Small sushi shops, take-away counters and canteens need to turn out evenly shaped nigiri rice balls without a trained hand at the rice tub all day. They need a countertop machine that takes a tub of seasoned rice, forms it into balls and presents them one at a time to the person adding the fish. It should pause when nobody takes them.

The machine stands on a kitchen worktop under a wall shelf. Rice vinegar, salt and steam get everywhere, and staff wash the machine every night without tools. It may wait with rice in it between rushes. It is sold through a catering-equipment catalogue, so it arrives assembled and must be serviceable by a local dealer.

The maker has general metalworking, machining and assembly shops. Its regular suppliers cover castings, forgings, extrusions, plastics and rubber, springs, gears, wire goods, printing, surface treatment, electronics and standard drive parts.

| Need | Target or limit |
|---|---|
| Volume | 1,500 a year |
| Output | 2,000 balls an hour |
| Ball | 18 to 24 g, set by the user |
| Rice on board | 7.5 kg |
| Space | 350 wide, 570 deep, 700 mm high |
| Mass, empty | 27 kg, lifted by two people |
| Supply | 100 V, rated 145 W, IEC 60320 C14 inlet |
| Standing rice | from 40 °C, loses at most 10 °C in an hour in a 20 °C kitchen |
| Cleaning | every piece that carries or shapes rice comes off by hand |
| Food contact | materials allowed under the Food Sanitation Act |
| Safety | drives stop when a lid, rice container or guard is taken off by hand; no finger reaches a pinch point |
| Works cost | 1,000 US dollars |

---

**What 2,000 balls an hour asks**

One ball is due every 3,600 / 2,000 = 1.8 s. I design for 1.5 s. The full load of rice weighs 7.5 x 9.81 = 74 N. At a loose density of about 0.7 kg/L it fills 10.7 L. Taking 3.3 kJ/kg K for cooked rice, a fall of 10 °C in an hour allows a loss of 7.5 x 3,300 x 10 / 3,600 = 69 W. At the mass limit, each person lifts 27 x 9.81 / 2 = 132 N.

**A tower, because the worktop is narrow**

The rice can fall through the machine or travel along it. A table beside the hopper would need 310 + 260 = 570 mm of width, and the limit is 350. So everything stacks: hopper, stirrers, two feed pairs, forming pair, and a 260 mm turntable in front. The table's rear edge runs 53 mm in under the tower, to catch the ball where it drops.

The hopper opens from 144 x 224 mm at its throat to 274 x 355 at the rim, and holds about 11 L below the lid's plug. Hopper and lid are double-walled, to slow the loss of heat. An 80 W pad under the shelf warms the trough, whose wall is single.

**Rolling the ball instead of pressing it**

A reciprocating mould must fill, close, press, open and eject within 1.8 s, and needs separate motions for closing and ejecting. Two pocketed rollers do all of it in one 60° turn. At 110°/s that takes 0.55 s.

The rollers have a mean diameter of 58.2 mm, 60.7 over their ridges, on 58.5 mm centres, with six pockets each. Eight pockets 22 mm wide would leave less than 1 mm between them at the rim. Two facing pockets hold 19 cm³, which is 18 g at 0.95 g/cm³.

Above them, two feed pairs draw the rice down. The gap between rib tips narrows from 97 - 50 = 47 mm to 72 - 50 = 22 mm, while the lower pair turns 28/20 = 1.4 times as fast. The rice is therefore squeezed by about 47 / 22 / 1.4 = 1.5. The feed motor's encoder gives 250 pulses for 60° of the lower rollers, so the user sets ball weight by feed angle.

**Four motors for nine shafts**

The cost aim rules out a motor on every shaft. Six rollers, two stirrers and the table share four brushed DC gearmotors; gears keep each pair of rollers in time.

- *Feed:* 4.7 N m at 20 rpm gives 3.7 N m at the lower shafts after losses. If pressed rice pushes at 50 kPa on 52 x 25 mm of each roller, with friction 0.5, each needs 0.8 N m. The four add up to about 2.8 N m at the lower shaft.
- *Forming:* 3.1 N m through 24:39 teeth gives 4.7 N m after losses. The same pressure on a 42 x 22 mm pocket is 46 N, or 2.7 N m for both rollers at 29 mm.
- *Stirring:* belt and gears give 5.7 N m at the front shaft. With equal drag on both stirrers, that is about 2.3 N m each, or 4.8 N on each of 16 prongs at 30 mm. Cold rice must show whether this is enough.
- *Table:* 0.55 N m. Starting table and balls, about 0.004 kg m², in 0.1 s takes 0.04 N m.

**Rollers that slide off forwards**

Bearings at both ends of the rollers would have to be dismantled every night. The six shafts are therefore cantilevered through a bulkhead, and the rollers slide onto 12.7 mm hexagons. With the feed drive's whole rating on the lower pair, each roller drags the rice with 3.7 / 2 / 0.025 = 74 N. At friction 0.5 the rice also pushes it aside with 148 N, so the shaft carries 165 N, 39 mm ahead of the front bearing. The 12 mm journal bends at 165 x 39 / 170 = 38 MPa, even trebled for notches under half of 303's fatigue limit of about 240 MPa. With 32 mm between bearings, the front one carries 165 x 71 / 32 = 366 N, little for a 6001 with a static rating of 2.4 kN.

A lip seal on each shaft separates the washed side from the greased gears. The bearing and motor plates are aluminium: in steel they would add about 2.6 kg, most of the margin in mass.

The stirrers lift out with their trough. Tongues on their ends drop into slots in the drive stubs, so both slots must stand upright. The 48- and 32-tooth gears bring that about once in each turn of the front stirrer, and a slotted disc and sensor find the place at every normal stop.

**Stopping without a cable to the hopper**

A wired lid switch would put a connector on a part that goes into the sink. Instead, magnets in the lid close two reed switches in the hopper's rim. These load a passive coil, which a sensor in the shelf reads through the skin. A level lift of about 6 mm opens them, while the plug is 14 mm deep. This sensor, the front cover's switch and the stop button each cut the motor relays without the controller.

**Materials and processes at 1,500 a year**

- *Frame and panels:* 304 sheet, 1.9 and 1.21 mm, laser-cut and bent. It needs no dies of its own and resists vinegar.
- *Hopper, lid, trough, guides, feed rollers, table:* moulded PP with thin, drafted walls. Hopper and lid are each two mouldings, welded at the rim.
- *Side covers:* moulded ABS. Their screw bosses are gusseted, because the machine is lifted by them.
- *Forming rollers:* HDPE, turned and milled. Their solid sections, 11 mm under the pockets, would sink in a mould.
- *Gears:* hobbed C45 in the greased gearbox; acetal for the stirrers, where grease is unwelcome.
- *Shafts and bolts:* 303, for easy turning. It resists salt less well than 304, so shafts and bolts must be rinsed and dried. If a salt and vinegar test pits them, 316 must replace it.

Motors, belts, bearings, seals, sensors, the 24 V supply and mains parts are bought.

**Leads, assembly and service**

No lead crosses a moving joint. Leads to the controls in the left cover, the power switch among them, pass a grommet in the left frame. Inlet, breaker and fuse sit at the rear, filter and supply on the right frame.

The table drive goes on the base first. The gearbox is built as a unit and bolted behind the bulkhead; the side frames close round it, and the tower drops onto the base. Covers, rear panel and loose food parts follow. A hatch in the base reaches the table belt, and the seals come out from the front. The machine ships assembled; board and roller motors are reached behind the rear panel.

**Check against the brief**

- *Volume:* the processes suit it, and no piece needs a press die; shop hours for 1,500 a year have to be worked out.
- *Output:* met on paper at 2,400 an hour; forming, fall and 40° of the table take 0.55 + 0.12 + 0.67 = 1.34 s of 1.5. To be tested with rice.
- *Pause:* met by layout. A light sensor behind the bulkhead sees an untaken ball before it comes back under the rollers.
- *Ball:* 18 g fits by volume at 0.95 g/cm³, a density still to be tested. 24 g is missed: it needs 1.26 g/cm³ in the same pockets, and cooked rice with 60% water has only about 1.15 even without air. A second pair of forming rollers is needed before release, with 24 / 0.95 = 25 cm³ to a ball; whether six such pockets fit has to be worked out, and the pair adds to the works cost. Weights in between are to be tested.
- *Rice:* met at 0.7 kg/L: 10.7 L, against 11 in the hopper and over 3 in the trough. The hopper's front slopes at only 43°, so flow is to be tested.
- *Space:* met, at 312 x 514 x 635 mm. Under a shelf at 700 mm only 88 mm is free above the open rim, so the hopper is filled by scoop, or the machine is drawn forward.
- *Mass:* met, at 23 kg. A lift puts 113 N on each side cover, which is to be tested.
- *Supply:* C14 inlet met. The drives and controls average about 42 W at 24 V and the heater takes 80, so 145 W holds on average if the supply's losses, still to be measured, stay under 23 W. With all drives at rated current it is exceeded for moments, at 73 + 80 = 153 W, and at their limits at 190 W, both before those losses. The buyer must say whether the average counts; if not, the controller must be made to cut the heater meanwhile.
- *Standing rice:* to be tested.
- *Cleaning:* met for every piece that carries or shapes rice. Bulkhead and shafts are wiped in place. The electrics are to be tested against steam and wash water. After an emergency stop, or if the lid is opened while the machine runs, the trough may stay locked until the stirrers have been run to their parking place.
- *Food contact:* grades to be certified.
- *Safety:* stopping is met by layout, but no motor has a brake, so the run-down must be timed. Finger reach is missed: through the open outlet a finger can reach the pinch point between a forming roller and the feed roller above it. A printed label on the front cover, just above the outlet, warns of it and doesn't cure this. Before release a shield must bar the way, and the drives must not run without it. Its edge must form no new pinch point with the rising pockets, and the balls must still pass; both are to be tried, the first with a test finger.
- *Works cost:* not costed; parts, moulds and labour must be priced before release. Shared motors and die-free sheet serve it.

The model still lacks the second pair of forming rollers, the finger shield and the interlock that keeps the drives from running without that shield.

Three smaller faults stay open. The hexagon's 0.2 mm clearance lets a forming roller turn 1.6° either way, about 0.8 mm at its rim; the bore must fit closer. The ball's outer half lands on the table's raised brim, which must be flattened. The main board's two-way plugs are alike, and a wrong one can blow the board's fuse; they must be keyed apart.

design.py (build123d, millimetres) builds the pieces and their assembly, and ends with product, the parts list, where each made piece names the folder of its shop programs. Its other words: bodies: what moves as one, the first standing still; joins: how the copies of a body hold; joints: a tree, each at 0 in the pose drawn; after: joints that move first; loose: taken away before the rest moves; couples: gears, screws, belts and cables; cables: drawn only; order: each copy with the way it comes from, and how far; show: about six seconds of the product at work; carries: the load of its use; yearly: how many are made in a year; spec: the ratings, loads, sizes and flows of such a product; drives: what moves each axis; tools: tool points with their payload. Part 1 of 4:

FILE: design.py
"""Countertop nigiri rice ball former: hopper, two stirrers, four feed rollers, two forming rollers and a turntable."""

from functools import cache
from math import acos, atan2, cos, degrees, hypot, pi, radians, sin, sqrt, tan

from build123d import *


# ---------------------------------------------------------------- sizes
DRAFT = 1
PLATE, PLATE_BEND = 1.9, 2  # frame sheet and its inner bend radius
PANEL, PANEL_BEND = 1.21, 1.5  # panel sheet
CLEAR, RIVET_HOLE, CLINCH_HOLE = {3: 3.4, 4: 4.5, 5: 5.5}, 3.1, 5.4  # the last takes a self-clinching nut M4
SIDES = (-1, 1)

# Tower and side covers
TOWER_HALF, TOWER_DEPTH, TOWER_TOP, BAY_HALF = 120, 298, 445, 106
POD_X, POD_KNEE, POD_ROOT = -156, 241, 205
FACET, FACET_DROP = 40, 3.5
COVER_WALL, COVER_ROUND = 2.8, 5
TABLE_NOTCH = [(0, 99), (47, 91), (60, 66), (61, 37)]
GRIP_Y, GRIP_Z, GRIP_WIDTH, GRIP_DEPTH = 162, (97, 390), 42, 8
# Each side cover slides back on two shoulder screws, whose level keyholes lie in the dry bay, and two screws from inside the tower lock its top.
# All four stand in gusseted bosses, and carry the machine when it is lifted by its covers
COVER_SCREWS, LOCK_SCREWS = [(80, 178), (280, 100)], [(32, 434), (280, 385)]
COVER_SLIDE, COVER_NECK, COVER_HEAD = 10, 6, 9
COVER_BOSS_D, POD_BOSS_D, GUSSET = 10, 9, (28, 9)  # the last: reach and height

# Base
FOOT_HEIGHT, SKIRT_Z, DECK = 10, 8, 37
BASE_HALF, BASE_BACK, BASE_SHOULDER, BASE_NOSE, BASE_WALL = 127, 304, -104, -172, 2.5
FLOOR, DECK_COLLAR = FOOT_HEIGHT + PLATE, 3
FEET_Y = (-80, 93, 288)
FEET = [(s * 114, y) for s in SIDES for y in FEET_Y]
SKIRT_NOTCHES, NOTCH_RISE = [(1, 163, 26), *[(s, FEET_Y[1], 20) for s in SIDES]], 2.5  # a drain, and one at each middle foot: side, y and length
KERB_TOP, KERB_WALL, KERB_GAP = DECK + 7, 2, 0.5  # a kerb rings the deck's opening; bulkhead, side covers and rear panel lap it outside
DECK_SCREWS = [(s * x, y) for s in SIDES for x, y in ((100, -50), (115, 240))]

# Frame
WALL_X = BAY_HALF - PLATE
FRAME_BACK, FLANGE, FLANGE_SCREW_X = TOWER_DEPTH - PANEL, 18, 96
BULKHEAD_Y, BULKHEAD_KNEE, LEDGE_Z, RISER_Y, SHELF_TOP = 60, 262, 275, 100, 443
FRAME_FOOT_SCREWS = [(s * FLANGE_SCREW_X, y) for s in SIDES for y in (110, 265)]
BRACKET_LEG, BRACKET_HEIGHT, BRACKET_SCREW_X = 18, 16, 95
BRACKETS = [(BULKHEAD_Y, PLATE, 133), (RISER_Y, PANEL, 290)]  # behind bulkhead and riser: the sheet's face and thickness, and the screw's height
EAR_SCREW, EAR_Z = (BULKHEAD_Y + 11, 235), (220, 250)
BULKHEAD_SCREWS = [EAR_SCREW, *[(y + sheet + WALL_X - BRACKET_SCREW_X, z) for y, sheet, z in BRACKETS]]
DRIP_LIP, PANEL_TOP, FRAME_STEP = 7, 440, 268  # the shelf's lip laps the rear panel, so that spills run down outside
LEDGE_SCREWS = [(s * 75, 86) for s in SIDES]
TOP_SCREWS = [(s * 95, 282) for s in SIDES]
REAR_SCREWS = [(s * FLANGE_SCREW_X, z) for z in (52, 251, 427) for s in SIDES]
ROD, ROD_D = (13, 364), 7.9
LOWER_BOSS, UPPER_BOSS, BOSS_D, BOSS_LENGTH = (13, 123), (56, 416), 10, 12
GROMMET, GROMMET_D, ACCESS_D = (122, 250), 20, 8

# Hopper and lid: plans give half width, front, back and corner radius, and rows begin with the height.
# Each double wall is two mouldings that butt in a flush seam, which is welded from outside and dressed
SKIN = 2.3
HOPPER_FOOT, HOPPER_CREASE, HOPPER_KNEE, BAND_Z, RIM_Z = 446, 478, 552, 592, 612
LIP_Z, LID_Z = 625, 633.5
HOPPER_SEAM, LID_SEAM = BAND_Z + SKIN, LIP_Z + SKIN
RIM = (155, -104, 306, 15)
HOPPER_MID = (RIM[1] + RIM[2]) / 2
FOOT_PLAN, SHELL_TOP, SHELL_ROUND, SHELL_DRAFT = (90, 0, 287), (151.7, -100.7, 302.7), 12, 1.1
FUNNEL_ROWS = [(436, 72, 27.5, 251.5, 10), (452, 72.3, 27.2, 251.8, 10), (491, 96, -15, 266.7, 10), (556, 135.9, -84.9, 267.9, 10), (RIM_Z, 137, -86, 269, 10)]
PLUG, PLUG_Z = (136, -85, 268, 10), 598
FIELD_INSET, FIELD_DEPTH, FIELD_BEVEL = 33, 6, 8
POCKET_X, POCKET_SIZE, POCKET_DEPTH = 33, (22, 96), 20
NOTCH_WIDTH, NOTCH_TOP = 100, 622.5
# Four parallel hooks slide down and forward under the trough's flange by the hopper's weight. The rear pair can rise only as far as
# the front pair does, so a load on the overhang can't tip the hopper, and after a knock it falls back into its seat
HOOK_X, HOOK_Y, HOOK_LENGTH, HOOK_SLOPE = (83, 86), (35, 226), 20, 62
HOOK_BARB, HOOK_DEPTH, HOOK_TIP = 10, 21, (4, 1.4)  # depth of the nose and of the tip; the tip's length and thickness
VENT_PIP = (10, 4.4, 0.8)  # a sealed vent on the seam of each double wall: length, height and rise
# Lid interlock. A magnet in each side of the lid closes a reed switch in the rim under it. Both switches lie in series on a coil in the hopper's foot,
# which the lid sensor in the shelf reads through the skin, so neither double wall has an opening. The switches are 5 from their magnets, close at 7 and
# have opened at 11. However the lid is lifted or tipped, one of them opens before its plug, 14 deep, has left the hopper
REED_D, REED_LENGTH, REED_Y, CRADLE_WALL, CRADLE_PLAY = 6, 25, (PLUG[1] + PLUG[2]) / 2, 1.3, 0.1
REED, LID_MAGNET = (149.3, RIM_Z - SKIN - REED_D / 2 - CRADLE_PLAY), (146.4, RIM_Z + SKIN + REED_D / 2)  # x and z of their axes
LID_SENSOR, LID_SENSOR_D, LID_SENSOR_HEAD, LID_SENSOR_LENGTH = (40, 276.5), 18, (22, 2.5), 32
LID_SENSOR_HOLE, COIL_SIZE, COIL_LUG = LID_SENSOR_D + 0.5, (30, 15, 9), 2
COIL_SCREWS, COIL_TOP = [(LID_SENSOR[0] + s * 20, LID_SENSOR[1]) for s in SIDES], HOPPER_FOOT + SKIN + COIL_SIZE[2]

# Front cover
FRONT_Y, FRONT_HALF, FRONT_EDGE, FRONT_BEVEL = -4, 85, 103, 20
FRONT_BOTTOM, FRONT_TONGUE, FRONT_TOP = 103, 96, 444
HANG_LEAN, HANG_DEPTH, FRONT_FLANGE = 10, 16, 24  # its hooks are near upright, so the rice can't push it off, and the hopper keeps it down
LINER_STUDS = [(s * 75, z) for s in SIDES for z in (113, 325)]
LINER, LINER_HALF, LINER_NECK, LINER_HEAD, LINER_LIFT, LINER_PLAY = 5, 83.5, 5.5, 9.3, 12, 0.5  # it hangs in slots, free to grow, and lifts off for washing
MAGNET_AT = (15, 266)
WARNING_AT, WARNING_SIZE = (0, 122), (90, 24)  # a printed film above the outlet

# Control pod
KEYS_X, OVERLAY_SIZE, OVERLAY_Z, OVERLAY = -131, (33, 192), 342.5, 0.1
KEYPAD_WALL = COVER_WALL - OVERLAY  # the overlay lies flush in a recess
STOP_Z, DISPLAY_Z, ROCKER_Z = 415, 374, 282
KEYS, KEY_D = [(-6, 390.5), (0, 351), (0, 336.5), (0, 314)], 12  # mode, more, less, start; the film spans each hole, close over its key
LAMPS = [(4, 394), (4, 387.5), (9, 322)]
DISPLAY_SIZE, ROCKER_HOLE = (22, 17), (22, 26)
DISPLAY_WINDOW, FILTER_SIZE = (24, 13), (28, 19.6)  # the filter lies in a rebate, and the overlay laps it all round
KEY_SCREWS, KEY_SPACER, KEY_BOARD = [(-10.5, 325), (10.5, 357), (11, 399)], 4.76, (32, 101, 353.5)
STOP_RIB_Z, STOP_RIB_DEPTH = 429, 19

# Rear panel
RECESS_X, RECESS_Z, RECESS_DEPTH = (14, 86), (257, 357), 14
RECESS_RIVETS = [(x, z) for x in (27, 73) for z in (250, 364)]
BREAKER, BREAKER_FACE, BREAKER_PITCH = (63.5, 308), (33, 37), 78
INLET, INLET_HOLE, INLET_PITCH = (31, 329), (20, 27.5), 40
FUSE, HEATER_SWITCH = (31, 278), (-42, 269)

# Rollers and their gears
MODULE, BACKLASH = 1.5, 0.12
Z_LOWER, Z_PINION, Z_UPPER, Z_FORM = 20, 24, 28, 39
UPPER_X, LOWER_X, FORM_X, LOWER_Z, FORM_Z = 48.5, 36, MODULE * Z_FORM / 2, 180, 123
PINION_X = MODULE * Z_PINION / 2
PINION_Z = LOWER_Z + sqrt((MODULE * (Z_PINION + Z_LOWER) / 2) ** 2 - (LOWER_X - PINION_X) ** 2)
UPPER_Z = PINION_Z + sqrt((MODULE * (Z_PINION + Z_UPPER) / 2) ** 2 - (UPPER_X - PINION_X) ** 2)
UPPER, LOWER, FORM = ([(s * x, z) for s in SIDES] for x, z in ((UPPER_X, UPPER_Z), (LOWER_X, LOWER_Z), (FORM_X, FORM_Z)))
SHAFTS = UPPER + LOWER + FORM
FEED_PINION, IDLER = (-PINION_X, PINION_Z), (PINION_X, PINION_Z)
FORM_PINION_ANGLE, FORM_REACH = -50, MODULE * (Z_FORM + Z_PINION) / 2
FORM_PINION = (FORM_X + FORM_REACH * cos(radians(FORM_PINION_ANGLE)), FORM_Z + FORM_REACH * sin(radians(FORM_PINION_ANGLE)))
HEX, HEX_BORE, JOURNAL, TIP_D, PIN_D = 12.7, 12.9, 12, 8, 4
SEAT_R, SLIDE_R, GEAR_BORE = (JOURNAL + 0.01) / 2, (JOURNAL - 0.01) / 2, JOURNAL + 0.02  # m5 under a fixed bearing; g6 under the gear and the floating bearing
BEARING_D, BEARING_WIDTH, INNER_RING_D, SHOULDER_D = 28, 8, 17.1, 24  # 6001-2RS with clearance C3
BEARING_SEAT = BEARING_D + 0.02  # G7: the outer rings are held by retaining compound, so they keep their clearance
# Each seal's rubber case is tight in a reamed hole of the bulkhead, and runs on into the bearing plate; two dowels line the two up.
# The seals lie flush, and are changed from the front, over the hexagons.
SLEEVE_D, SEAL_D, SEAL_WIDTH, SEAL_SEAT, SEAL_SHOULDER, SEAL_LEAD = 15, 24, 5, 3.2, 22, 0.3
DOWELS, DOWEL_D, DOWEL_LENGTH = [(0, 150), (0, 220)], 4, 12
DOWEL_SEAT, DOWEL_SLIP = DOWEL_D - 0.03, DOWEL_D + 0.02  # tight in the plate, and a slip fit in the bulkhead
DOWEL_SLOT = (5, DOWEL_D + 0.05)  # the lower dowel locates the plate; the upper one only clocks it, in a slot that points at the lower, its width within 0.02
GUIDE = 4
GUIDE_Y = BULKHEAD_Y - GUIDE
ROLLER_BACK, FORM_LENGTH, FEED_LENGTH = GUIDE_Y - 0.4, 48, 52.5
FRONT_GUIDE_Y = ROLLER_BACK - FORM_LENGTH - 0.4
FEED_D, FEED_RIB_D, FEED_RIBS, FEED_HUB = 45.5, 50, 8, FEED_LENGTH - 5
FEED_DISC, FEED_WALL, FEED_ROUND = 3.2, (2.4, 3), 1.5  # the drum's wall at its mouths and at the disc
POCKETS, FORM_D, SERRATION, SERRATION_PITCH = 6, 58.2, 2.5, 6
MOULD_FLOOR, MOULD_WIDTH, MOULD_LENGTH, END_FLOOR, END_WIDTH, MOULD_ROUND = 17.5, 22, 42, 24.5, 20, 6.35  # two pockets hold 19 cm3, a ball of 18 g
GUIDE_BOLTS = [(s * 71, z) for s in SIDES for z in (FORM_Z, 252)]
FUNNEL_Z, FUNNEL_X, FUNNEL_LEAN = (260, 299), (50, 79), 20

# Gearbox
BEARING_PLATE, MOTOR_PLATE, GEAR_ROOM, SPIGOT_D, SPACER_D = 12.7, 9.53, 24, 8, 11
BEARING_PLATE_HALF, BEARING_PLATE_Z = 158.75 / 2, (104, 260)
GEARS_FRONT = BULKHEAD_Y + PLATE + BEARING_PLATE
GEARS_BACK = GEARS_FRONT + GEAR_ROOM
MOTORS_Y = GEARS_BACK + MOTOR_PLATE
HUB_D, HUB_LENGTH, FACE_WIDTH, PIN_AT = 22, 11.5, 12, 6
SHAFT_SHOULDER, INDEX_STANDOUT = BULKHEAD_Y - 1, 6
MOTOR_SQUARE, MOTOR_OFFSET, MOTOR_HOLES, MOTOR_SHAFT, MOTOR_PILOT, MOTOR_GRIP, MOTOR_LENGTH = 70, 15, 29, 10, 30, 49, 115
FEED_MOTOR_TURN, FORM_MOTOR_TURN = 225, 270
PINION_BORE, PILOT_BORE, IDLER_PIN, IDLER_SEAT, IDLER_DEPTH = MOTOR_SHAFT + 0.02, MOTOR_PILOT + 0.05, 10, 9.96, 9
TIMING_D, TIMING_HOLES = 3, [(s * 22, 0) for s in SIDES]  # the forming gears are in time when their four holes lie in one line
ENCODER_D, ENCODER_LENGTH = 40, 16
INDEX_D, INDEX_THREAD, DISC_FLATS, DISC_SPIGOT, DISC_WASHER = 40, (5, 12), 8, 1, 1.2  # two flats on the shaft's end clock each disc
FORK_REACH, FORK_HOLES = 27, [s * 9.5 for s in SIDES]
INDEX_SCREWS = [(-FORM_X - FORK_REACH, FORM_Z + v) for v in FORK_HOLES]

# Stirring unit
Z_FRONT_JOINT, Z_MIDDLE, Z_REAR_JOINT = 48, 35, 32  # 3 : 2, so both drive slots stand upright once in each turn of the front stirrer
STIR_SLOPE, STIR_STEEP, STIR_SPAN, FRONT_STIRRER = 28, 62, 108, (86, 361)
FRONT_MESH, REAR_MESH = (MODULE * (count + Z_MIDDLE) / 2 for count in (Z_FRONT_JOINT, Z_REAR_JOINT))
MIDDLE_ANGLE = STIR_SLOPE + degrees(acos((FRONT_MESH ** 2 + STIR_SPAN ** 2 - REAR_MESH ** 2) / (2 * FRONT_MESH * STIR_SPAN)))
MIDDLE_GEAR, REAR_STIRRER = ((FRONT_STIRRER[0] + d * cos(radians(a)), FRONT_STIRRER[1] + d * sin(radians(a))) for d, a in ((FRONT_MESH, MIDDLE_ANGLE), (STIR_SPAN, STIR_SLOPE)))
STUBS, STIRRERS = [FRONT_STIRRER, MIDDLE_GEAR, REAR_STIRRER], [FRONT_STIRRER, REAR_STIRRER]
PRONG, STIRRER_D, STIRRER_BORE, GROOVE_D, TONGUE = 51, 20, 20.5, 18, 6
PRONG_ROOT, PRONG_TIP = (7.6, 3), (3, 1.5)  # half width and half thickness
FRONT_PRONGS, REAR_PRONGS, COMB_TEETH = [(-50, -18, 14, 46)] * 2, [(-43, -9, 25, 59), (-60, -26, 8, 42)], (-64, -32, 0, 32, 64)
CORE_ENDS, STIRRER_END = (-90, 82), 81.3
TROUGH_HALF, TROUGH_WALL, TROUGH_FRONT, TROUGH_LIP, TROUGH_R, SHELF_R = 81.5, 3, 17.5, 68, 54, 58
COMB_RAIL, COMB_RAIL_TAPER = (26.6, 30.4), 1.3
STOPPER_Y, STOPPER_BAR, TROUGH_FLANGE = (66, 210), 95.3, (44, 272)
LATCH_DEPTH, LATCH_THICK, LATCH_BARB, LATCH_Z = 22, 2.4, 1.6, (3.9, 12.4)  # the stopper's two arms snap under ribs outside the trough
HOUSING_FLANGE, HOUSING_D, HOUSING_SPIGOT, HOUSING_STUDS = 49, 33, 31, 21
JOINT_SEAT, JOINT_HEAD, JOINT_WIDTH, JOINT_HUB, JOINT_HUB_D, JOINT_BACK = 17, 25, 10, 3, 23, 13.5
JOINT_SQUARE = 13  # clocks each joint gear to its slot; both tooth counts divide by four, so any of the four ways is right
JOINT_FLAT = JOINT_SQUARE / 2 + 0.03
SLOT_FLARE = (5.5, 30)  # where the slot's mouths begin to open, and their angle
PARK_SEAT, PARK_POST = 24, 20
PARK_SENSOR = (FRONT_STIRRER[0], FRONT_STIRRER[1] - FORK_REACH)
PARK_POSTS = [(PARK_SENSOR[0] + v, PARK_SENSOR[1]) for v in FORK_HOLES]
STIR_BELT = dict(pitch=5, small=20, large=30, centres=124.7, width=10, slack=7)  # 375 long; the motor slides in by slack to pass it over the flanges
STIR_BELT_ANGLE, TAKE_UP = -45, 2
STIR_MOTOR = (MIDDLE_GEAR[0] + STIR_BELT["centres"] * cos(radians(STIR_BELT_ANGLE)), MIDDLE_GEAR[1] + STIR_BELT["centres"] * sin(radians(STIR_BELT_ANGLE)))

# Turntable
TABLE_Y, TABLE_D, TABLE_TOP, TABLE_RIM, TABLE_BOSS, TABLE_BOSS_RISE, TABLE_SEAT, TABLE_TIP = -77, 260, 57, 8, 66, 3.5, 56.5, 10
TABLE_DISH = (22, 5)  # width and rise of the brim
TABLE_PLAY = (0.2, 0.12)  # at the hub's mouth and at its top
TABLE_BELT = dict(pitch=3, small=20, large=60, centres=239.2, width=7, slack=6)  # 600 long
TABLE_MOTOR_Y, TABLE_MOTOR_HOLES = TABLE_Y + TABLE_BELT["centres"], 17
BRIDGE_TOP, BRIDGE_HALF, BRIDGE_Y = 26, 38, (-118, 195)
BRIDGE_SCREWS = [(s * 47, y) for s in SIDES for y in (-100, 40, 180)]
PULLEY_Z, TABLE_RIBS = 13.2, 12
HATCH_HALF, HATCH_Y, BELT_WAY = 41, (-131, 208), (34, -113, 189)  # the table's belt is changed and tensioned from below
HATCH_SCREWS = [(s * 22, y) for s in SIDES for y in (HATCH_Y[0] + 8, HATCH_Y[1] - 8)]

# Electrics
BALL_WINDOW, BALL_WINDOW_SIZE, PANE = (-85, 78), (18, 10), 2
BALL_SENSOR, BALL_AIM = (76.5, BALL_WINDOW[1]), 5  # it looks down, at the middle of a ball's height
BALL_SENSOR_HOLES = [(7, s * 12.7) for s in SIDES]
BALL_SENSOR_POSTS = [tuple(Vector(BALL_SENSOR) + Vector(at).rotate(Axis.Z, BALL_AIM))[:2] for at in BALL_SENSOR_HOLES]
RICE_BEAM, RICE_SCREWS = (30, 287), [(39, 287), (48, 287)]
COVER_SWITCH, COVER_SWITCH_SCREWS = (42, 266), [(32, 266), (52, 266)]
MAIN_BOARD, MAIN_BOARD_SIZE, BOARD, BOARD_POST = (205, 120), (130, 100), 1.6, 10
MAIN_BOARD_HOLES = [(a * 60, b * 45) for a in SIDES for b in SIDES]
SOCKETS = {"rice left": (-45, 42), "panel": (-30, 42), "stop": (-15.5, 42), "cover": (-4, 42), "rice right": (9, 42), "lid": (23, 42), "supply": (44, 42),
           "park": (-44, 24), "encoder": (10, 12), "index": (-57, 3), "ball": (-57, -20), "table": (-36, -42), "forming": (-12, -42), "feed": (12, -42), "stirring": (36, -42)}
KEY_SOCKET, BOARD_HOLE = (0, -46), 3.2
SUPPLY, SUPPLY_SIZE, SUPPLY_SCREWS = (184, 172), (129, 97, 41), [(134, 172), (234, 172)]
FILTER, FILTER_SCREWS = (190, 252), [(200, 242), (200, 262)]
EARTH_STUD, BOND_STUD, BOX_STUD, SHELF_STUD = (268, 240), (275, 340), (31, 296), (77, 284)
LEAD_SADDLES, POD_SADDLE, CORE_SADDLE = [(145, GROMMET[1]), (272, 300)], (88, 291), (15, 247)


# ---------------------------------------------------------------- sketching aids
def level(z):
    return Plane.XY.offset(z)


def facing(y):
    """x and z, seen from the front."""
    return Plane.XZ.offset(-y)


def sideways(x):
    """y and z, seen from the right."""
    return Plane.YZ.offset(x)


def polar(r, angle, about=(0, 0)):
    return about[0] + r * cos(radians(angle)), about[1] + r * sin(radians(angle))


def outline(corners, plane=Plane.XY):
    """A closed outline through corners (u, v) or (u, v, radius)."""
    if sum(a[0] * b[1] - b[0] * a[1] for a, b in zip(corners, corners[1:] + corners[:1])) < 0:
        corners = corners[::-1]
    face = Face(Wire.make_polygon([c[:2] for c in corners]))
    for radius in {c[2] for c in corners if len(c) == 3}:
        face = face.fillet_2d(radius, [v for v in face.vertices() if any(c[2:] == (radius,) and hypot(v.X - c[0], v.Y - c[1]) < 1e-4 for c in corners)])
    return face.moved(plane.location)


def both_sides(half):
    """Corners of a symmetric outline from those of its right half."""
    return half + [(-c[0], *c[1:]) for c in half[::-1]]


def shifted(line, by, closed=False):
    """The corners of a line, moved to its left."""
    points = [Vector(*p[:2]) for p in line]
    lefts = [Vector(0, 0, 1).cross(b - a).normalized() for a, b in zip(points, points[1:] + points[:1])]
    before, after = ([lefts[-1], *lefts[:-1]], lefts) if closed else ([lefts[0], *lefts[:-1]], [*lefts[:-1], lefts[-2]])
    return [tuple(p + (m + n) * (by / (1 + m.dot(n))))[:2] for p, m, n in zip(points, before, after)]


def strip(line, thickness, plane):
    """The section of a bent sheet: one face runs along the line, and the metal lies to its left."""
    bend = PLATE_BEND if thickness == PLATE else PANEL_BEND
    near, far = list(line), shifted(line, thickness)
    for k, (a, b, c) in enumerate(zip(line, line[1:], line[2:]), 1):
        left_turn = (b[0] - a[0]) * (c[1] - b[1]) > (b[1] - a[1]) * (c[0] - b[0])
        near[k], far[k] = (*near[k], bend + thickness * left_turn), (*far[k], bend + thickness * (not left_turn))
    return outline(near + far[::-1], plane)


def window(u0, u1, v0, v1, plane, radius=0):
    return outline([(*c, radius) if radius else c for c in ((u0, v0), (u1, v0), (u1, v1), (u0, v1))], plane)


def centred(at, size, plane, radius=0):
    return window(at[0] - size[0] / 2, at[0] + size[0] / 2, at[1] - size[1] / 2, at[1] + size[1] / 2, plane, radius)


def rounds(spots, d, plane):
    with BuildSketch(plane) as shape, Locations(*spots):
        Circle(d / 2)
    return shape.sketch


def slots(spots, length, width, plane, angle=0):
    with BuildSketch(plane) as shape, Locations(*spots):
        SlotOverall(length, width, rotation=angle)
    return shape.sketch


def belt_slots(spots, width, plane, belt, angle):
    """For a motor that slides in to fit its belt, and out along the angle to tension it."""
    return slots([polar((TAKE_UP - belt["slack"]) / 2, angle, at) for at in spots], width + belt["slack"] + TAKE_UP, width, plane, angle)


def hexagon(flats, plane=Plane.XY):
    return outline([polar(flats / sqrt(3), 60 * k) for k in range(6)], plane)


def plan(z, half, front, back, radius, inset=0):
    return window(inset - half, half - inset, front + inset, back - inset, level(z), max(radius - inset, 1))


def lofted(sections, mode=Mode.ADD):
    return loft(sections, ruled=True, mode=mode)


def blend(body, z, radius):
    """Rounds the edges that lie at the height z."""
    fillet([e for e in body.edges() if all(abs((e @ t).Z - z) < 0.01 for t in (0, 0.5, 1))], radius)


def pierce(sketch, reach):
    """Cuts the sketch through, so far to each side of its plane."""
    extrude(sketch, amount=reach, both=True, mode=Mode.SUBTRACT)


def block(x0, x1, y0, y1, z0, z1, mode=Mode.ADD):
    extrude(window(x0, x1, y0, y1, level(z0)), amount=z1 - z0, mode=mode)


def turned(profile, mode=Mode.ADD):
    """Revolves corners (radius, height) about z."""
    revolve(outline(profile, Plane.XZ), Axis.Z, mode=mode)


def post(at, plane, length, d_start, d_end, mode=Mode.ADD):
    """A drafted boss or core pin."""
    lofted([rounds([at], d_start, plane), rounds([at], d_end, plane.offset(length))], mode)


def teeth(count, plane):
    """An involute spur gear, 20 degrees, with a tooth on +x."""
    pitch = MODULE * count / 2
    base, root, tip = pitch * cos(radians(20)), pitch - 1.25 * MODULE, pitch + MODULE
    involute = lambda r: tan(acos(base / r)) - acos(base / r)
    half = lambda r: degrees((pi * MODULE / 2 - BACKLASH) / (2 * pitch) + involute(pitch) - involute(max(r, base)))
    start = max(base, root)
    radii = [start, start + 0.4 * (tip - start), tip]
    edges = []
    for middle in (360 * k / count for k in range(count)):
        for s in SIDES:
            edges.append(Edge.make_three_point_arc(*[polar(r, middle + s * half(r)) for r in radii]))
            if start > root:
                edges.append(Edge.make_line(polar(root, middle + s * half(root)), polar(start, middle + s * half(start))))
        edges.append(Edge.make_three_point_arc(*[polar(tip, middle + s * half(tip)) for s in (-1, 0, 1)]))
        edges.append(Edge.make_three_point_arc(*[polar(root, middle + a) for a in (half(root), 180 / count, 360 / count - half(root))]))
    return Face(Wire(edges)).moved(plane.location)


def meshed(centre, count, mate, mate_count, mate_turn=0):
    """How far a gear is turned to stand in mesh with its mate."""
    toward = degrees(atan2(centre[1] - mate[1], centre[0] - mate[0]))
    return (toward + 180 - (mate_turn - toward) * mate_count / count) % (360 / count) - 180 / count


# ---------------------------------------------------------------- hopper and lid
def shell_body(inset=0):
    """The hopper's outside, or the room that lies so far within it."""
    (half, front, back), top, lean = FOOT_PLAN, HOPPER_SEAM, (HOPPER_SEAM - HOPPER_KNEE) * tan(radians(SHELL_DRAFT))
    wide, nose, tail = SHELL_TOP
    side_view = [(back, HOPPER_FOOT), (tail - (top - HOPPER_CREASE) * tan(radians(SHELL_DRAFT)), HOPPER_CREASE), (tail, top), (nose, top), (nose + lean, HOPPER_KNEE), (front, HOPPER_FOOT)]
    front_view = both_sides([(half, HOPPER_FOOT), (wide - lean, HOPPER_KNEE), (wide, top)])
    within = lambda view: [(u, top if z == top else v) for (u, v), (_, z) in zip(shifted(view, inset, closed=True), view)]
    with BuildPart() as body:
        extrude(outline(within(side_view), sideways(0)), amount=RIM[0], both=True)
        extrude(outline(within(front_view), facing(0)), amount=2 * tail, both=True, mode=Mode.INTERSECT)
        fillet([e for e in body.edges() if HOPPER_FOOT + 5 < e.center().Z < top - 5], SHELL_ROUND - inset)
        blend(body, HOPPER_FOOT + inset, 3.5 - inset)
    return body.part


def funnel_body(outset=0):
    """The room for the rice, grown by outset."""
    drops = (0, 0.45 * outset, 0.45 * outset, 0.45 * outset, 0)
    with BuildPart() as body:
        lofted([plan(row[0] - drop, *row[1:], inset=-outset) for row, drop in zip(FUNNEL_ROWS, drops)])
    return body.part


def cap_body(bottom, top, inset=0):
    """The band round the rim, and the lid's lip."""
    with BuildPart() as body:
        lofted([plan(bottom, *RIM, inset=inset), plan(top - inset, *RIM, inset=inset + 0.3)])
        blend(body, top - inset, 2 - inset / 2)
    return body.part


def seam_flange(z):
    """Reaches out under the band or the lip, which a low rim locates."""
    with BuildPart() as flange:
        lofted([plan(z - SKIN, *RIM, inset=0.05), plan(z, *RIM)])
        lofted([plan(z, *RIM, inset=SKIN + 0.2), plan(z + 2.5, *RIM, inset=SKIN + 0.3)])
        lofted([plan(z, *RIM, inset=SKIN + 2), plan(z + 2.5, *RIM, inset=SKIN + 1.9)], Mode.SUBTRACT)
    return flange.part


def hook_run(depth):
    return depth / tan(radians(HOOK_SLOPE))


def hook_flank(depth):
    """The hooks' inner faces lean out toward the tip, as a lead-in."""
    return HOOK_X[0] + (HOOK_X[1] - HOOK_X[0] - HOOK_TIP[1]) * depth / HOOK_DEPTH, HOPPER_FOOT - depth


def hopper_hooks():
    tip = HOPPER_FOOT - HOOK_DEPTH
    with BuildPart() as hooks:
        for y in HOOK_Y:
            heel = y + HOOK_LENGTH - hook_run(HOOK_DEPTH)
            corners = [(y, HOPPER_FOOT), (y + HOOK_LENGTH, HOPPER_FOOT), (heel, tip), (heel - HOOK_TIP[0], tip), (y - hook_run(HOOK_BARB), HOPPER_FOOT - HOOK_BARB)]
            extrude(outline(corners, sideways(0)), amount=HOOK_X[1], both=True)
        pierce(outline(both_sides([hook_flank(-1), hook_flank(HOOK_DEPTH + 1)]), facing(0)), TOWER_DEPTH)
    return hooks.part


def vent_pip(face, keep):
    """What lies above or below the seam of a pip on that face; the face's origin lies on the seam."""
    length, height, rise = VENT_PIP
    with BuildPart() as pip:
        lofted([slots([(0, 0)], length - less, height - less, face.offset(out)) for out, less in ((-0.5, 0), (rise, 2))])
        split(bisect_by=level(face.origin.Z), keep=keep)
    return pip.part


HOPPER_VENT, LID_VENT = Plane((0, RIM[2], HOPPER_SEAM), x_dir=(-1, 0, 0), z_dir=(0, 1, 0)), Plane((RIM[0], HOPPER_MID, LID_SEAM), x_dir=(0, 1, 0), z_dir=(1, 0, 0))


def cradle(side, x, floor, way):
    """A low wall round a reed switch or magnet that lies at x along the outer wall; way leads from the floor to its open side."""
    inner, end, top = x - REED_D / 2 - CRADLE_PLAY, REED_LENGTH / 2 + CRADLE_PLAY, floor + way * (REED_D - 0.5)
    box = lambda more, z: window(side * (inner - more), side * (x + REED_D / 2 + 1), REED_Y - end - more, REED_Y + end + more, level(z))
    with BuildPart() as wall:
        lofted([box(CRADLE_WALL, floor - way), box(CRADLE_WALL - 0.1, top)])
        lofted([box(0, floor - way), box(0.1, top)], Mode.SUBTRACT)
    return wall.part


def keeper(x, root, tip, thick):
    """A tab at each side that shuts a cradle when the two mouldings are joined."""
    for s in SIDES:
        lofted([centred((s * x, REED_Y), (thick - less, REED_LENGTH / 2 - less), level(z)) for z, less in ((root, 0), (tip, 0.3))])


def make_hopper_shell():
    floor = HOPPER_FOOT + SKIN
    with BuildPart() as shell:
        add([shell_body(), seam_flange(HOPPER_SEAM)])
        add(shell_body(SKIN), mode=Mode.SUBTRACT)
        pierce(plan(HOPPER_FOOT, *FUNNEL_ROWS[1][1:], inset=0.03 - SKIN), 4)
        add([hopper_hooks(), vent_pip(HOPPER_VENT, Keep.BOTTOM)])
        keeper(SHELL_TOP[0] - SKIN / 2 + 0.1, HOPPER_SEAM, REED[1] - REED_D / 2, SKIN - 0.2)
        for at in COIL_SCREWS:
            post(at, level(floor), COIL_SIZE[2], 6.2, 6)
            post(at, level(floor), COIL_SIZE[2], 2.2, 2.35, Mode.SUBTRACT)
    return shell.part


def make_hopper_liner():
    with BuildPart() as liner:
        add(cap_body(HOPPER_SEAM, RIM_Z))
        add(cap_body(HOPPER_SEAM, RIM_Z, SKIN), mode=Mode.SUBTRACT)
        add(funnel_body(SKIN))
        add(funnel_body(), mode=Mode.SUBTRACT)
        add([*[cradle(s, REED[0], RIM_Z - SKIN, -1) for s in SIDES], vent_pip(HOPPER_VENT, Keep.TOP)])
        for s in SIDES:  # a notch for the switch's lead
            lofted([centred((s * REED[0], REED_Y + REED_LENGTH / 2), (wide, 4), level(REED[1] + v)) for v, wide in ((1.5, 2.8), (-REED_D / 2, 3))], Mode.SUBTRACT)
    return liner.part


def lid_hollows(grow=0):
    """The sunken field and its two finger pockets."""
    field = (*RIM[:3], FIELD_INSET + 14)
    floor = LID_Z - FIELD_DEPTH - grow
    with BuildPart() as hollows:
        lofted([plan(LID_Z - grow, *field, inset=FIELD_INSET - grow / 3), plan(floor, *field, inset=FIELD_INSET + FIELD_BEVEL - grow / 3)])
        for s in SIDES:
            width, length = (size + 2 * grow for size in POCKET_SIZE)
            lofted([centred((s * POCKET_X, HOPPER_MID), (width, length), level(floor), 7 + grow),
                    centred((s * POCKET_X, HOPPER_MID), (width - 6, length - 10), level(floor - POCKET_DEPTH), 5 + grow)])
        blend(hollows, floor - POCKET_DEPTH, 3 + grow)
        blend(hollows, floor, 2.5)
    return hollows.part


def make_lid_top():
    with BuildPart() as ridges:
        extrude(plan(LID_Z, *RIM, inset=2.4), amount=1.5)
        pierce(plan(LID_Z, *RIM, inset=4.5), 2)
        pierce(window(28 - RIM[0], RIM[0] - 28, RIM[1], RIM[2], level(LID_Z)), 2)
        pierce(window(-RIM[0], RIM[0], RIM[1] + 28, RIM[2] - 28, level(LID_Z)), 2)
    with BuildPart() as lid:
        add(cap_body(LID_SEAM, LID_Z))
        add(cap_body(LID_SEAM, LID_Z, SKIN), mode=Mode.SUBTRACT)
        add(lid_hollows(SKIN))
        add(lid_hollows(), mode=Mode.SUBTRACT)
        add(ridges.part)
        add(vent_pip(LID_VENT, Keep.TOP))
        keeper(LID_MAGNET[0], LID_Z - SKIN + 0.5, LID_MAGNET[1] + REED_D / 2 + CRADLE_PLAY, 1.4)
    return lid.part


def pan_body(inset=0):
    """The lid's underside: a wall, a ledge for the rim, a grip notch, and a plug whose ridges lead drips away."""
    with BuildPart() as body:
        lofted([plan(RIM_Z + inset, *RIM, inset=inset + 3.2), plan(LID_SEAM, *RIM, inset=inset + 2.9)])
        blend(body, RIM_Z + inset, 2 - inset / 2)
        lofted([plan(PLUG_Z + inset, *PLUG, inset=inset + 0.6), plan(RIM_Z + inset, *PLUG, inset=inset)])
        blend(body, PLUG_Z + inset, 3.5 - inset)
        lofted([centred((0, RIM[1]), (NOTCH_WIDTH + 2 * inset - less, 22 + 2 * inset - less / 4), level(z + inset), 4 + inset) for z, less in ((RIM_Z, 0), (NOTCH_TOP, 8))], Mode.SUBTRACT)
        for x in range(-105, 106, 42):
            lofted([centred((x, (PLUG[1] + PLUG[2]) / 2), size, level(z + inset)) for z, size in ((PLUG_Z, (40, 320)), (PLUG_Z + 4, (4, 300)))], Mode.SUBTRACT)
    return body.part


def make_lid_pan():
    with BuildPart() as pan:
        add([pan_body(), seam_flange(LID_SEAM)])
        add(pan_body(SKIN), mode=Mode.SUBTRACT)
        add([*[cradle(s, LID_MAGNET[0], RIM_Z + SKIN, 1) for s in SIDES], vent_pip(LID_VENT, Keep.BOTTOM)])
    return pan.part


# ---------------------------------------------------------------- covers and turntable
def cover_edge(side, inset=0):
    """A side cover's outline at the frame."""
    corners = [(TOWER_DEPTH, DECK), (TOWER_DEPTH, TOWER_TOP), (0, TOWER_TOP), *TABLE_NOTCH]
    return outline(shifted(corners, inset, closed=True), sideways(side * BAY_HALF))


def cover_body(side, inset=0):
    """A side cover as a solid, or the room that lies so far within it."""
    low, high, inner = DECK - 10, TOWER_TOP + 10, side * (BAY_HALF - 10)

    def section(y, drop):
        face = [(TOWER_HALF, low), (TOWER_HALF, high)] if side > 0 else [(POD_X, high), (POD_X, POD_KNEE), (-TOWER_HALF, POD_ROOT), (-TOWER_HALF, low)]
        face = [(x - side * drop, z) for x, z in shifted(face, inset)]
        if side < 0:
            face[1:3] = (*face[1], 30 - inset), (*face[2], 24 + inset)
        return outline([(inner, face[0][1]), *face, (inner, face[-1][1])], facing(y))

    with BuildPart() as body:
        lofted([section(-1, FACET_DROP), section(FACET, 0), section(TOWER_DEPTH - FACET, 0), section(TOWER_DEPTH + 1, FACET_DROP)])
        depth = 55 if side < 0 else 20
        lofted([cover_edge(side, inset), cover_edge(side, inset + depth * tan(radians(DRAFT))).moved(Pos(side * depth, 0, 0))], Mode.INTERSECT)
        walls = [e for f in body.faces() if abs(f.normal_at().X) < 0.05 for e in f.edges()]
        rim = [e for e in body.edges() if min(abs(v.X) for v in e.vertices()) > BAY_HALF + 1 and walls.count(e) == 1 and e.center().Z > DECK + 3]
        fillet(rim, COVER_ROUND - inset)
    return body.part


def grip_body(grow=0):
    """The long recess in the right cover."""
    at, length = [(GRIP_Y, sum(GRIP_Z) / 2)], GRIP_Z[1] - GRIP_Z[0] + 2 * grow
    with BuildPart() as body:
        lofted([slots(at, length - less, GRIP_WIDTH + 2 * grow - less, sideways(x), 90) for x, less in ((TOWER_HALF + 0.5, 0), (TOWER_HALF - GRIP_DEPTH - grow, 10 + grow))])
        fillet(body.edges().group_by(Axis.X)[0], 7 + grow)
    return body.part


def cover_bosses(side):
    """Bosses for the threaded inserts, cored down to the wall. An upright gusset through each spreads the machine's weight into the wall."""
    start, (reach, height) = sideways(side * BAY_HALF), GUSSET
    with BuildPart() as bosses:
        for y, z in COVER_SCREWS + LOCK_SCREWS:
            drop = FACET_DROP * max(FACET - min(y, TOWER_DEPTH - y), 0) / (FACET + 1)
            outside, d = (-POD_X, POD_BOSS_D) if side < 0 and z > POD_KNEE else (TOWER_HALF, COVER_BOSS_D)
            depth = outside - drop - BAY_HALF - COVER_WALL
            post((y, z), start, side * (depth + 0.6), d, d + depth / 50)
            lofted([window(y - t, y + t, z - span, min(z + span, TOWER_TOP - COVER_WALL - 0.3), start.offset(side * out))
                    for out, t, span in ((max(depth - height, 0.3), 0.7, d), (depth + 0.6, 0.85, reach))])
            extrude(rounds([(y, z)], 5, start), amount=side * 8.5, mode=Mode.SUBTRACT)
            post((y, z), start, side * depth, 4.8, 4.8 - depth / 50, Mode.SUBTRACT)
    return bosses.part


def kerb_rebate(side):
    """The room that a side cover leaves for the deck's kerb."""
    with BuildPart() as room:
        extrude(window(side * (BAY_HALF - 1), side * (BAY_HALF + KERB_GAP + KERB_WALL + 0.3), DECK - 1, KERB_TOP + 0.3, facing(TOWER_DEPTH + 1)), amount=TOWER_DEPTH + 2 - BULKHEAD_Y)
    return room.part


def make_right_cover():
    with BuildPart() as room:
        add(cover_body(1, COVER_WALL))
        add(grip_body(COVER_WALL), mode=Mode.SUBTRACT)
    with BuildPart() as cover:
        add(cover_body(1))
        add(room.part, mode=Mode.SUBTRACT)
        add(grip_body(), mode=Mode.SUBTRACT)
        add(cover_bosses(1))
        add(kerb_rebate(1), mode=Mode.SUBTRACT)
    return cover.part


def keypad(depth=0):
    """The overlay's seat in the pod's front, which leans by the draft: across from the keys' line, and height."""
    return Plane((KEYS_X, (-KEYS_X - BAY_HALF) * tan(radians(DRAFT)), 0), x_dir=(cos(radians(DRAFT)), -sin(radians(DRAFT)), 0),
                 z_dir=(-sin(radians(DRAFT)), -cos(radians(DRAFT)), 0)).offset(-OVERLAY - depth)


def keypad_openings():
    """The holes that a side core leaves in the pod's front."""
    front = Plane((KEYS_X, -1, 0), x_dir=(1, 0, 0), z_dir=(0, -1, 0))
    with BuildPart() as holes:
        for sketch in (rounds([(0, STOP_Z)], 16.4, front), rounds(KEYS, KEY_D, front), rounds(LAMPS, 3.4, front), rounds(KEY_SCREWS, CLEAR[3], front),
                       centred((0, DISPLAY_Z), DISPLAY_SIZE, front, 1), centred((0, ROCKER_Z), ROCKER_HOLE, front)):
            extrude(sketch, amount=-COVER_WALL - 2.2)
        for at in KEY_SCREWS:
            post(at, keypad(-0.2), -2.06, 7.2, 3.08)
        extrude(centred((0, DISPLAY_Z), [size + 0.3 for size in FILTER_SIZE], keypad(OVERLAY), 1), amount=1)
        extrude(centred((0, OVERLAY_Z), [size + 0.3 for size in OVERLAY_SIZE], keypad(), 4), amount=1)
    return holes.part


def make_left_cover():
    with BuildPart() as cover:
        add(cover_body(-1))
        add(cover_body(-1, COVER_WALL), mode=Mode.SUBTRACT)
        add(cover_bosses(-1))
        lofted([window(COVER_WALL - 0.8, y, STOP_RIB_Z - t, STOP_RIB_Z + t, sideways(x)) for x, y, t in ((POD_X + FACET_DROP + 1.5, STOP_RIB_DEPTH, 1.1), (-BAY_HALF - 1, STOP_RIB_DEPTH / 2, 0.65))])
        add([keypad_openings(), kerb_rebate(-1)], mode=Mode.SUBTRACT)
    return cover.part


def make_overlay():
    with BuildPart() as film:
        extrude(centred((0, OVERLAY_Z), OVERLAY_SIZE, Plane.XY, 4), amount=OVERLAY)
        pierce(rounds([(0, STOP_Z)], 16.4, Plane.XY), 1)
        pierce(centred((0, ROCKER_Z), (23, 28), Plane.XY, 1), 1)
        pierce(centred((0, DISPLAY_Z), DISPLAY_WINDOW, Plane.XY, 1), 1)
    return film.part


def make_display_filter():
    with BuildPart() as film:
        extrude(centred((0, 0), FILTER_SIZE, Plane.XY, 1), amount=OVERLAY)
    return film.part


def base_plan(z, inset=0):
    half, shoulder = BASE_HALF - inset, BASE_SHOULDER + inset * 0.55
    with BuildSketch(level(z)) as shape:
        with BuildLine():
            Polyline((half, shoulder), (half, BASE_BACK - inset), (-half, BASE_BACK - inset), (-half, shoulder))
            ThreePointArc((-half, shoulder), (0, BASE_NOSE + inset), (half, shoulder))
        make_face()
        fillet(shape.vertices(), 12 - inset)
    return shape.sketch


def base_body(inset=0):
    with BuildPart() as body:
        lofted([base_plan(SKIRT_Z, inset), base_plan(DECK - inset, inset + 0.8)])
        fillet(body.edges().group_by(Axis.Z)[-1], 4 - inset)
    return body.part


def skirt_notches():
    with BuildPart() as notches:
        for side, y, length in SKIRT_NOTCHES:
            corners = both_sides([(length / 2, SKIRT_Z), (length / 2 - 3, SKIRT_Z + NOTCH_RISE)])
            extrude(outline([(y + u, z) for u, z in corners], sideways(side * BASE_HALF)), amount=4, both=True)
    return notches.part


def kerb_plan(z, inset):
    """The kerb's outer face, or what lies so far within it. The bulkhead's foot lies against its front."""
    half = BAY_HALF + KERB_GAP + KERB_WALL - inset
    return window(-half, half, BULKHEAD_Y + PLATE + inset, FRAME_BACK - KERB_GAP - inset, level(z))


def make_base_cover():
    lean, middle = (KERB_TOP - DECK) * tan(radians(DRAFT)), BAY_HALF + KERB_GAP + KERB_WALL / 2
    with BuildPart() as cover:
        add(base_body())
        add(base_body(BASE_WALL), mode=Mode.SUBTRACT)
        lofted([kerb_plan(DECK, 0), kerb_plan(KERB_TOP, lean)])
        for s in SIDES:  # the kerb's sides run on, to fill the covers' rebates
            lofted([window(s * middle - KERB_WALL / 2 + less, s * middle + KERB_WALL / 2 - less, TABLE_NOTCH[-1][0] + less, TOWER_DEPTH - less, level(z)) for z, less in ((DECK, 0), (KERB_TOP, lean))])
        lofted([kerb_plan(z, KERB_WALL - less) for z, less in ((DECK - BASE_WALL, 0), (DECK, 0), (KERB_TOP, lean))], Mode.SUBTRACT)
        post((0, TABLE_Y), level(DECK), DECK_COLLAR, HOUSING_D + 6, HOUSING_D + 5.6)
        post((0, TABLE_Y), level(DECK - 3), 3 + DECK_COLLAR, HOUSING_D + 1.3, HOUSING_D + 1, Mode.SUBTRACT)
        for at in DECK_SCREWS:
            post(at, level(FLOOR), DECK - FLOOR - 1, 7, 7.5)
            post(at, level(FLOOR), DECK - FLOOR - BASE_WALL, 2.8, 2.4, Mode.SUBTRACT)
        add(skirt_notches(), mode=Mode.SUBTRACT)
    return cover.part

def make_turntable():
    r, boss, wall, top, hub = TABLE_D / 2, TABLE_BOSS / 2, 3, TABLE_TOP, BRIDGE_TOP + 2 * BEARING_WIDTH + 1
    crown, flat, brim, rim = top + TABLE_BOSS_RISE, r - TABLE_DISH[0], top + TABLE_DISH[1], top + TABLE_DISH[1] - TABLE_RIM
    with BuildPart() as ribs:
        for k in range(TABLE_RIBS):
            lofted([Rot(0, 0, 360 * k / TABLE_RIBS) * window(0, flat, -t, t, level(z)) for z, t in ((hub, 0.75), (crown, 1.1))])
        turned([(8.5, hub), (22, hub), (flat - 12, top - wall - 6), (flat - 2, top - wall + 1), (boss - 1, top - wall + 1), (boss - 7, crown - wall + 1), (8.5, crown - wall + 1)], Mode.INTERSECT)
    with BuildPart() as table:
        turned([(0, crown), (boss - 6, crown, 8), (boss, top, 5), (flat, top, 40), (r - 4, brim, 3), (r - 0.2, brim, 1.5), (r, rim), (r - wall + 0.2, rim), (r - wall, brim - wall),
                (flat + 0.3, top - wall, 43), (boss - 1, top - wall), (boss - 7, crown - wall), (10, crown - wall), (9.7, hub), (0, hub)])
        add(ribs.part)
        lofted([hexagon(HEX + TABLE_PLAY[0], level(hub)), hexagon(HEX + TABLE_PLAY[1], level(TABLE_SEAT))], Mode.SUBTRACT)
        post((0, 0), level(TABLE_SEAT), crown - TABLE_SEAT, TABLE_TIP + TABLE_PLAY[1] + 0.03, TABLE_TIP + TABLE_PLAY[1], Mode.SUBTRACT)
    return table.part


def make_front_cover():
    edge_y, face_top = FRONT_Y + (FRONT_EDGE - FRONT_HALF) * tan(radians(FRONT_BEVEL)), FRONT_TOP - PANEL - PANEL_BEND
    with BuildPart() as cover:
        line = [(-FRONT_EDGE, FRONT_FLANGE), (-FRONT_EDGE, edge_y), (-FRONT_HALF, FRONT_Y), (FRONT_HALF, FRONT_Y), (FRONT_EDGE, edge_y), (FRONT_EDGE, FRONT_FLANGE)]
        extrude(strip(line, PANEL, level(FRONT_BOTTOM)), amount=face_top - FRONT_BOTTOM)
        extrude(outline(both_sides([(40, FRONT_TONGUE, 10), (54, FRONT_BOTTOM)]), facing(FRONT_Y)), amount=-PANEL)
        extrude(strip([(FRONT_Y + 10, FRONT_TOP), (FRONT_Y, FRONT_TOP), (FRONT_Y, face_top - 5)], PANEL, sideways(0)), amount=FRONT_HALF - 2, both=True)
        lip, ear = FRONT_Y + PANEL + PANEL_BEND, TROUGH_FLANGE[0] - 0.5
        top = [(FRONT_EDGE - 10.5, lip), (FRONT_EDGE, edge_y), (FRONT_EDGE, ear, 1), (FRONT_EDGE - 8, ear, 1), (FRONT_EDGE - 8, FRONT_Y + 10, 2)]
        extrude(outline(both_sides(top), level(FRONT_TOP)), amount=-PANEL)
        for at, d, spare in ((LOWER_BOSS, BOSS_D, 1.5), (ROD, ROD_D, 0)):  # it hangs on the rod; the bosses only keep its foot in
            along, half, end = Plane((0, *at), x_dir=(0, *polar(1, HANG_LEAN - 90)), z_dir=(1, 0, 0)), d / 2 + 0.25, -d / 2 - spare
            pierce(outline([(end, -half, half - 0.2), (100, -half), (100, 20), (HANG_DEPTH - 12, 20), (HANG_DEPTH, half, 1.5), (end, half, half - 0.2)], along), FRONT_EDGE + 1)
        pierce(rounds(LINER_STUDS, CLEAR[3], facing(FRONT_Y)), 2)
    return cover.part


def make_warning_label():
    with BuildPart() as film:
        extrude(centred((0, 0), WARNING_SIZE, Plane.XY, 3), amount=OVERLAY)
    return film.part


def make_cover_liner():
    """It hangs on the upper studs, in keyholes; the lower studs stand in open slots."""
    lower, upper, width = LINER_STUDS[::2], LINER_STUDS[1::2], LINER_NECK + 1
    with BuildPart() as liner:
        extrude(window(-LINER_HALF, LINER_HALF, FRONT_BOTTOM + 2, upper[0][1] + 8, Plane.XY, 3), amount=LINER)
        pierce(slots([(x, z - LINER_LIFT / 2 - 0.5) for x, z in upper], LINER_LIFT + width, width, Plane.XY, 90), LINER)
        pierce(rounds([(x, z - LINER_LIFT) for x, z in upper], LINER_HEAD + 0.7, Plane.XY), LINER)
        pierce(slots([(x, z - 5) for x, z in lower], 22, width, Plane.XY, 90), LINER)
    return liner.part


# ---------------------------------------------------------------- frame
def housing_studs(at):
    return [polar(HOUSING_STUDS, 90 + 120 * k, at) for k in range(3)]


def motor_screws(shaft, turn):
    return [polar(MOTOR_HOLES * sqrt(2), turn + 45 + 90 * k, polar(MOTOR_OFFSET, turn, shaft)) for k in range(4)]


TABLE_MOTOR_SCREWS = [(a * TABLE_MOTOR_HOLES, TABLE_MOTOR_Y + b * TABLE_MOTOR_HOLES) for a in SIDES for b in SIDES]
MAIN_BOARD_POSTS = [(MAIN_BOARD[0] + u, MAIN_BOARD[1] + v) for u, v in MAIN_BOARD_HOLES]


def make_base_plate():
    with BuildPart() as plate:
        extrude(base_plan(FOOT_HEIGHT, BASE_WALL + 0.8), amount=PLATE)
        pierce(rounds(FEET + BRIDGE_SCREWS + HATCH_SCREWS, CLINCH_HOLE, level(FLOOR)), 3)
        pierce(window(-BELT_WAY[0], *BELT_WAY, level(FLOOR), 10), 3)
        pierce(rounds(FRAME_FOOT_SCREWS + DECK_SCREWS, CLEAR[4], level(FLOOR)), 3)
        pierce(slots([(s * 63, y) for s in SIDES for y in range(200, 285, 9)], 44, 5, level(FLOOR)), 3)  # vents
    return plate.part


def make_belt_hatch():
    with BuildPart() as hatch:
        extrude(window(-HATCH_HALF, HATCH_HALF, *HATCH_Y, Plane.XY, 6), amount=PANEL)
        pierce(rounds(HATCH_SCREWS, CLEAR[4], Plane.XY), 2)
    return hatch.part


def make_bridge():
    with BuildPart() as bridge:
        line = [(-BRIDGE_HALF - 17, FLOOR), (PLATE - BRIDGE_HALF, FLOOR), (PLATE - BRIDGE_HALF, BRIDGE_TOP - PLATE)]
        extrude(strip(line + [(-x, z) for x, z in line[::-1]], PLATE, facing(BRIDGE_Y[1])), amount=BRIDGE_Y[1] - BRIDGE_Y[0])
        pierce(rounds(BRIDGE_SCREWS, CLEAR[4], level(FLOOR)), 3)
        pierce(rounds([(0, TABLE_Y)], HOUSING_SPIGOT + 0.2, level(BRIDGE_TOP)), 3)
        pierce(rounds(housing_studs((0, TABLE_Y)), 3, level(BRIDGE_TOP)), 3)
        pierce(belt_slots([(0, TABLE_MOTOR_Y)], 18.4, level(BRIDGE_TOP), TABLE_BELT, 90), 3)
        pierce(belt_slots(TABLE_MOTOR_SCREWS, CLEAR[3], level(BRIDGE_TOP), TABLE_BELT, 90), 3)
    return bridge.part


def side_frame(side):
    """What both side frames share."""
    corner = PLATE + PLATE_BEND
    back, bottom, tab = FRAME_BACK - corner, FLOOR + corner, SHELF_TOP - PANEL
    out, tip, web = side * BAY_HALF, side * (BAY_HALF - FLANGE), sideways(side * BAY_HALF)
    toe, heel, over = BULKHEAD_Y - 0.5, BULKHEAD_Y + PLATE - 0.2, KERB_TOP + KERB_GAP  # the front edge follows the bulkhead down to the deck, so drips stay outside the kerb
    inside = BULKHEAD_Y + PLATE + KERB_WALL + KERB_GAP
    with BuildPart() as frame:
        extrude(outline([(inside, bottom), (back, bottom), (back, tab - corner), (FRAME_STEP, tab - corner), (FRAME_STEP, TOWER_TOP - 1), (1, TOWER_TOP - 1), (1, TABLE_NOTCH[0][1] + 1),
                         (TABLE_NOTCH[1][0] + 1, TABLE_NOTCH[1][1] + 1, 6), (toe, TABLE_NOTCH[2][1] + 4), (toe, DECK + 0.3), (heel, DECK + 0.3), (heel, over), (inside, over)], web), amount=-side * PLATE)
        extrude(strip([(tip, FLOOR), (out, FLOOR), (out, bottom + 2)][::side], PLATE, facing(285)), amount=205)
        extrude(strip([(out, back - 2), (out, FRAME_BACK), (tip, FRAME_BACK)][::side], PLATE, level(over)), amount=tab - corner - 4 - over)
        extrude(strip([(out, tab - corner - 2), (out, tab), (tip, tab)][::side], PLATE, facing(291)), amount=18)
        pierce(rounds([p for p in FRAME_FOOT_SCREWS if p[0] * side > 0], CLINCH_HOLE, level(FLOOR)), 3)
        pierce(rounds([p for p in REAR_SCREWS if p[0] * side > 0], CLINCH_HOLE, facing(FRAME_BACK)), 3)
        pierce(rounds([p for p in TOP_SCREWS if p[0] * side > 0], CLINCH_HOLE, level(tab)), 3)
        pierce(rounds([*BULKHEAD_SCREWS, *LOCK_SCREWS, ROD, LOWER_BOSS, UPPER_BOSS], CLEAR[4], web), 3)
        pierce(slots([(y - COVER_SLIDE / 2 + 0.2, z) for y, z in COVER_SCREWS], COVER_SLIDE + COVER_NECK + 0.6, COVER_NECK + 0.2, web), 3)
        pierce(rounds([(y - COVER_SLIDE, z) for y, z in COVER_SCREWS], COVER_HEAD + 1, web), 3)
        pierce(rounds([GROMMET], GROMMET_D, web), 3)
        pierce(rounds([(GEARS_BACK - PIN_AT, (FORM_PINION if side > 0 else FEED_PINION)[1])], ACCESS_D, web), 3)  # a key reaches the pinion's set screw, to change its motor
        pierce(rounds([RICE_BEAM], 5.5, web), 3)
        pierce(rounds(RICE_SCREWS, 3, web), 3)
    return frame.part


def make_left_frame():
    web = sideways(-BAY_HALF)
    with BuildPart() as frame:
        add(side_frame(-1))
        pierce(rounds(STUBS, HOUSING_SPIGOT + 0.2, web), 3)
        pierce(rounds([p for at in STUBS for p in housing_studs(at)], 3, web), 3)
        pierce(belt_slots([STIR_MOTOR], MOTOR_PILOT + 0.4, web, STIR_BELT, STIR_BELT_ANGLE), 3)
        pierce(belt_slots(motor_screws(STIR_MOTOR, 270), CLEAR[5], web, STIR_BELT, STIR_BELT_ANGLE), 3)
        pierce(rounds(MAIN_BOARD_POSTS + BALL_SENSOR_POSTS + PARK_POSTS, 4.2, web), 3)
    return frame.part


def make_right_frame():
    web = sideways(BAY_HALF)
    with BuildPart() as frame:
        add(side_frame(1))
        pierce(rounds(SUPPLY_SCREWS + FILTER_SCREWS + COVER_SWITCH_SCREWS, CLEAR[3], web), 3)
        pierce(rounds([COVER_SWITCH], 6, web), 3)
        pierce(rounds([EARTH_STUD, BOND_STUD], 4, web), 3)
    return frame.part


def bracket_screws(z):
    return [(s * BRACKET_SCREW_X, z) for s in SIDES]


def make_wall_bracket():
    """An equal angle along z, with its outer corner on the axis."""
    at = [(WALL_X - BRACKET_SCREW_X, 0)]
    with BuildPart() as bracket:
        extrude(strip([(0, BRACKET_LEG), (0, 0), (BRACKET_LEG, 0)], PLATE, Plane.XY), amount=BRACKET_HEIGHT / 2, both=True)
        for leg in (facing(0), sideways(0)):
            pierce(rounds(at, CLINCH_HOLE, leg), 3)
    return bracket.part


def bulkhead_sheet():
    face, half, ears = facing(BULKHEAD_Y), WALL_X - 0.3, EAR_Z
    slant = BULKHEAD_Y + (LEDGE_Z - BULKHEAD_KNEE) * tan(radians(40))
    with BuildPart() as bulkhead:
        extrude(strip([(RISER_Y, LEDGE_Z), (slant, LEDGE_Z), (BULKHEAD_Y, BULKHEAD_KNEE), (BULKHEAD_Y, DECK + 0.3)], PLATE, sideways(0)), amount=half, both=True)
        for s in SIDES:
            pierce(window(s * (WALL_X - 5.5), s * BAY_HALF, ears[0] - 2.5, ears[1] + 2.5, face), 3)
            extrude(strip([(s * (WALL_X - 8), BULKHEAD_Y), (s * WALL_X, BULKHEAD_Y), (s * WALL_X, BULKHEAD_Y + FLANGE)][::s], PLATE, level(ears[0])), amount=ears[1] - ears[0])
            pierce(rounds([EAR_SCREW], CLINCH_HOLE, sideways(s * WALL_X)), 3)
        pierce(rounds(bracket_screws(BRACKETS[0][2]), CLEAR[4], face), 3)
        pierce(rounds(GUIDE_BOLTS, CLEAR[5], face), 3)
        pierce(slots([BALL_WINDOW], *BALL_WINDOW_SIZE, face), 3)
        pierce(rounds(LEDGE_SCREWS, CLINCH_HOLE, level(LEDGE_Z)), 3)
    return bulkhead.part
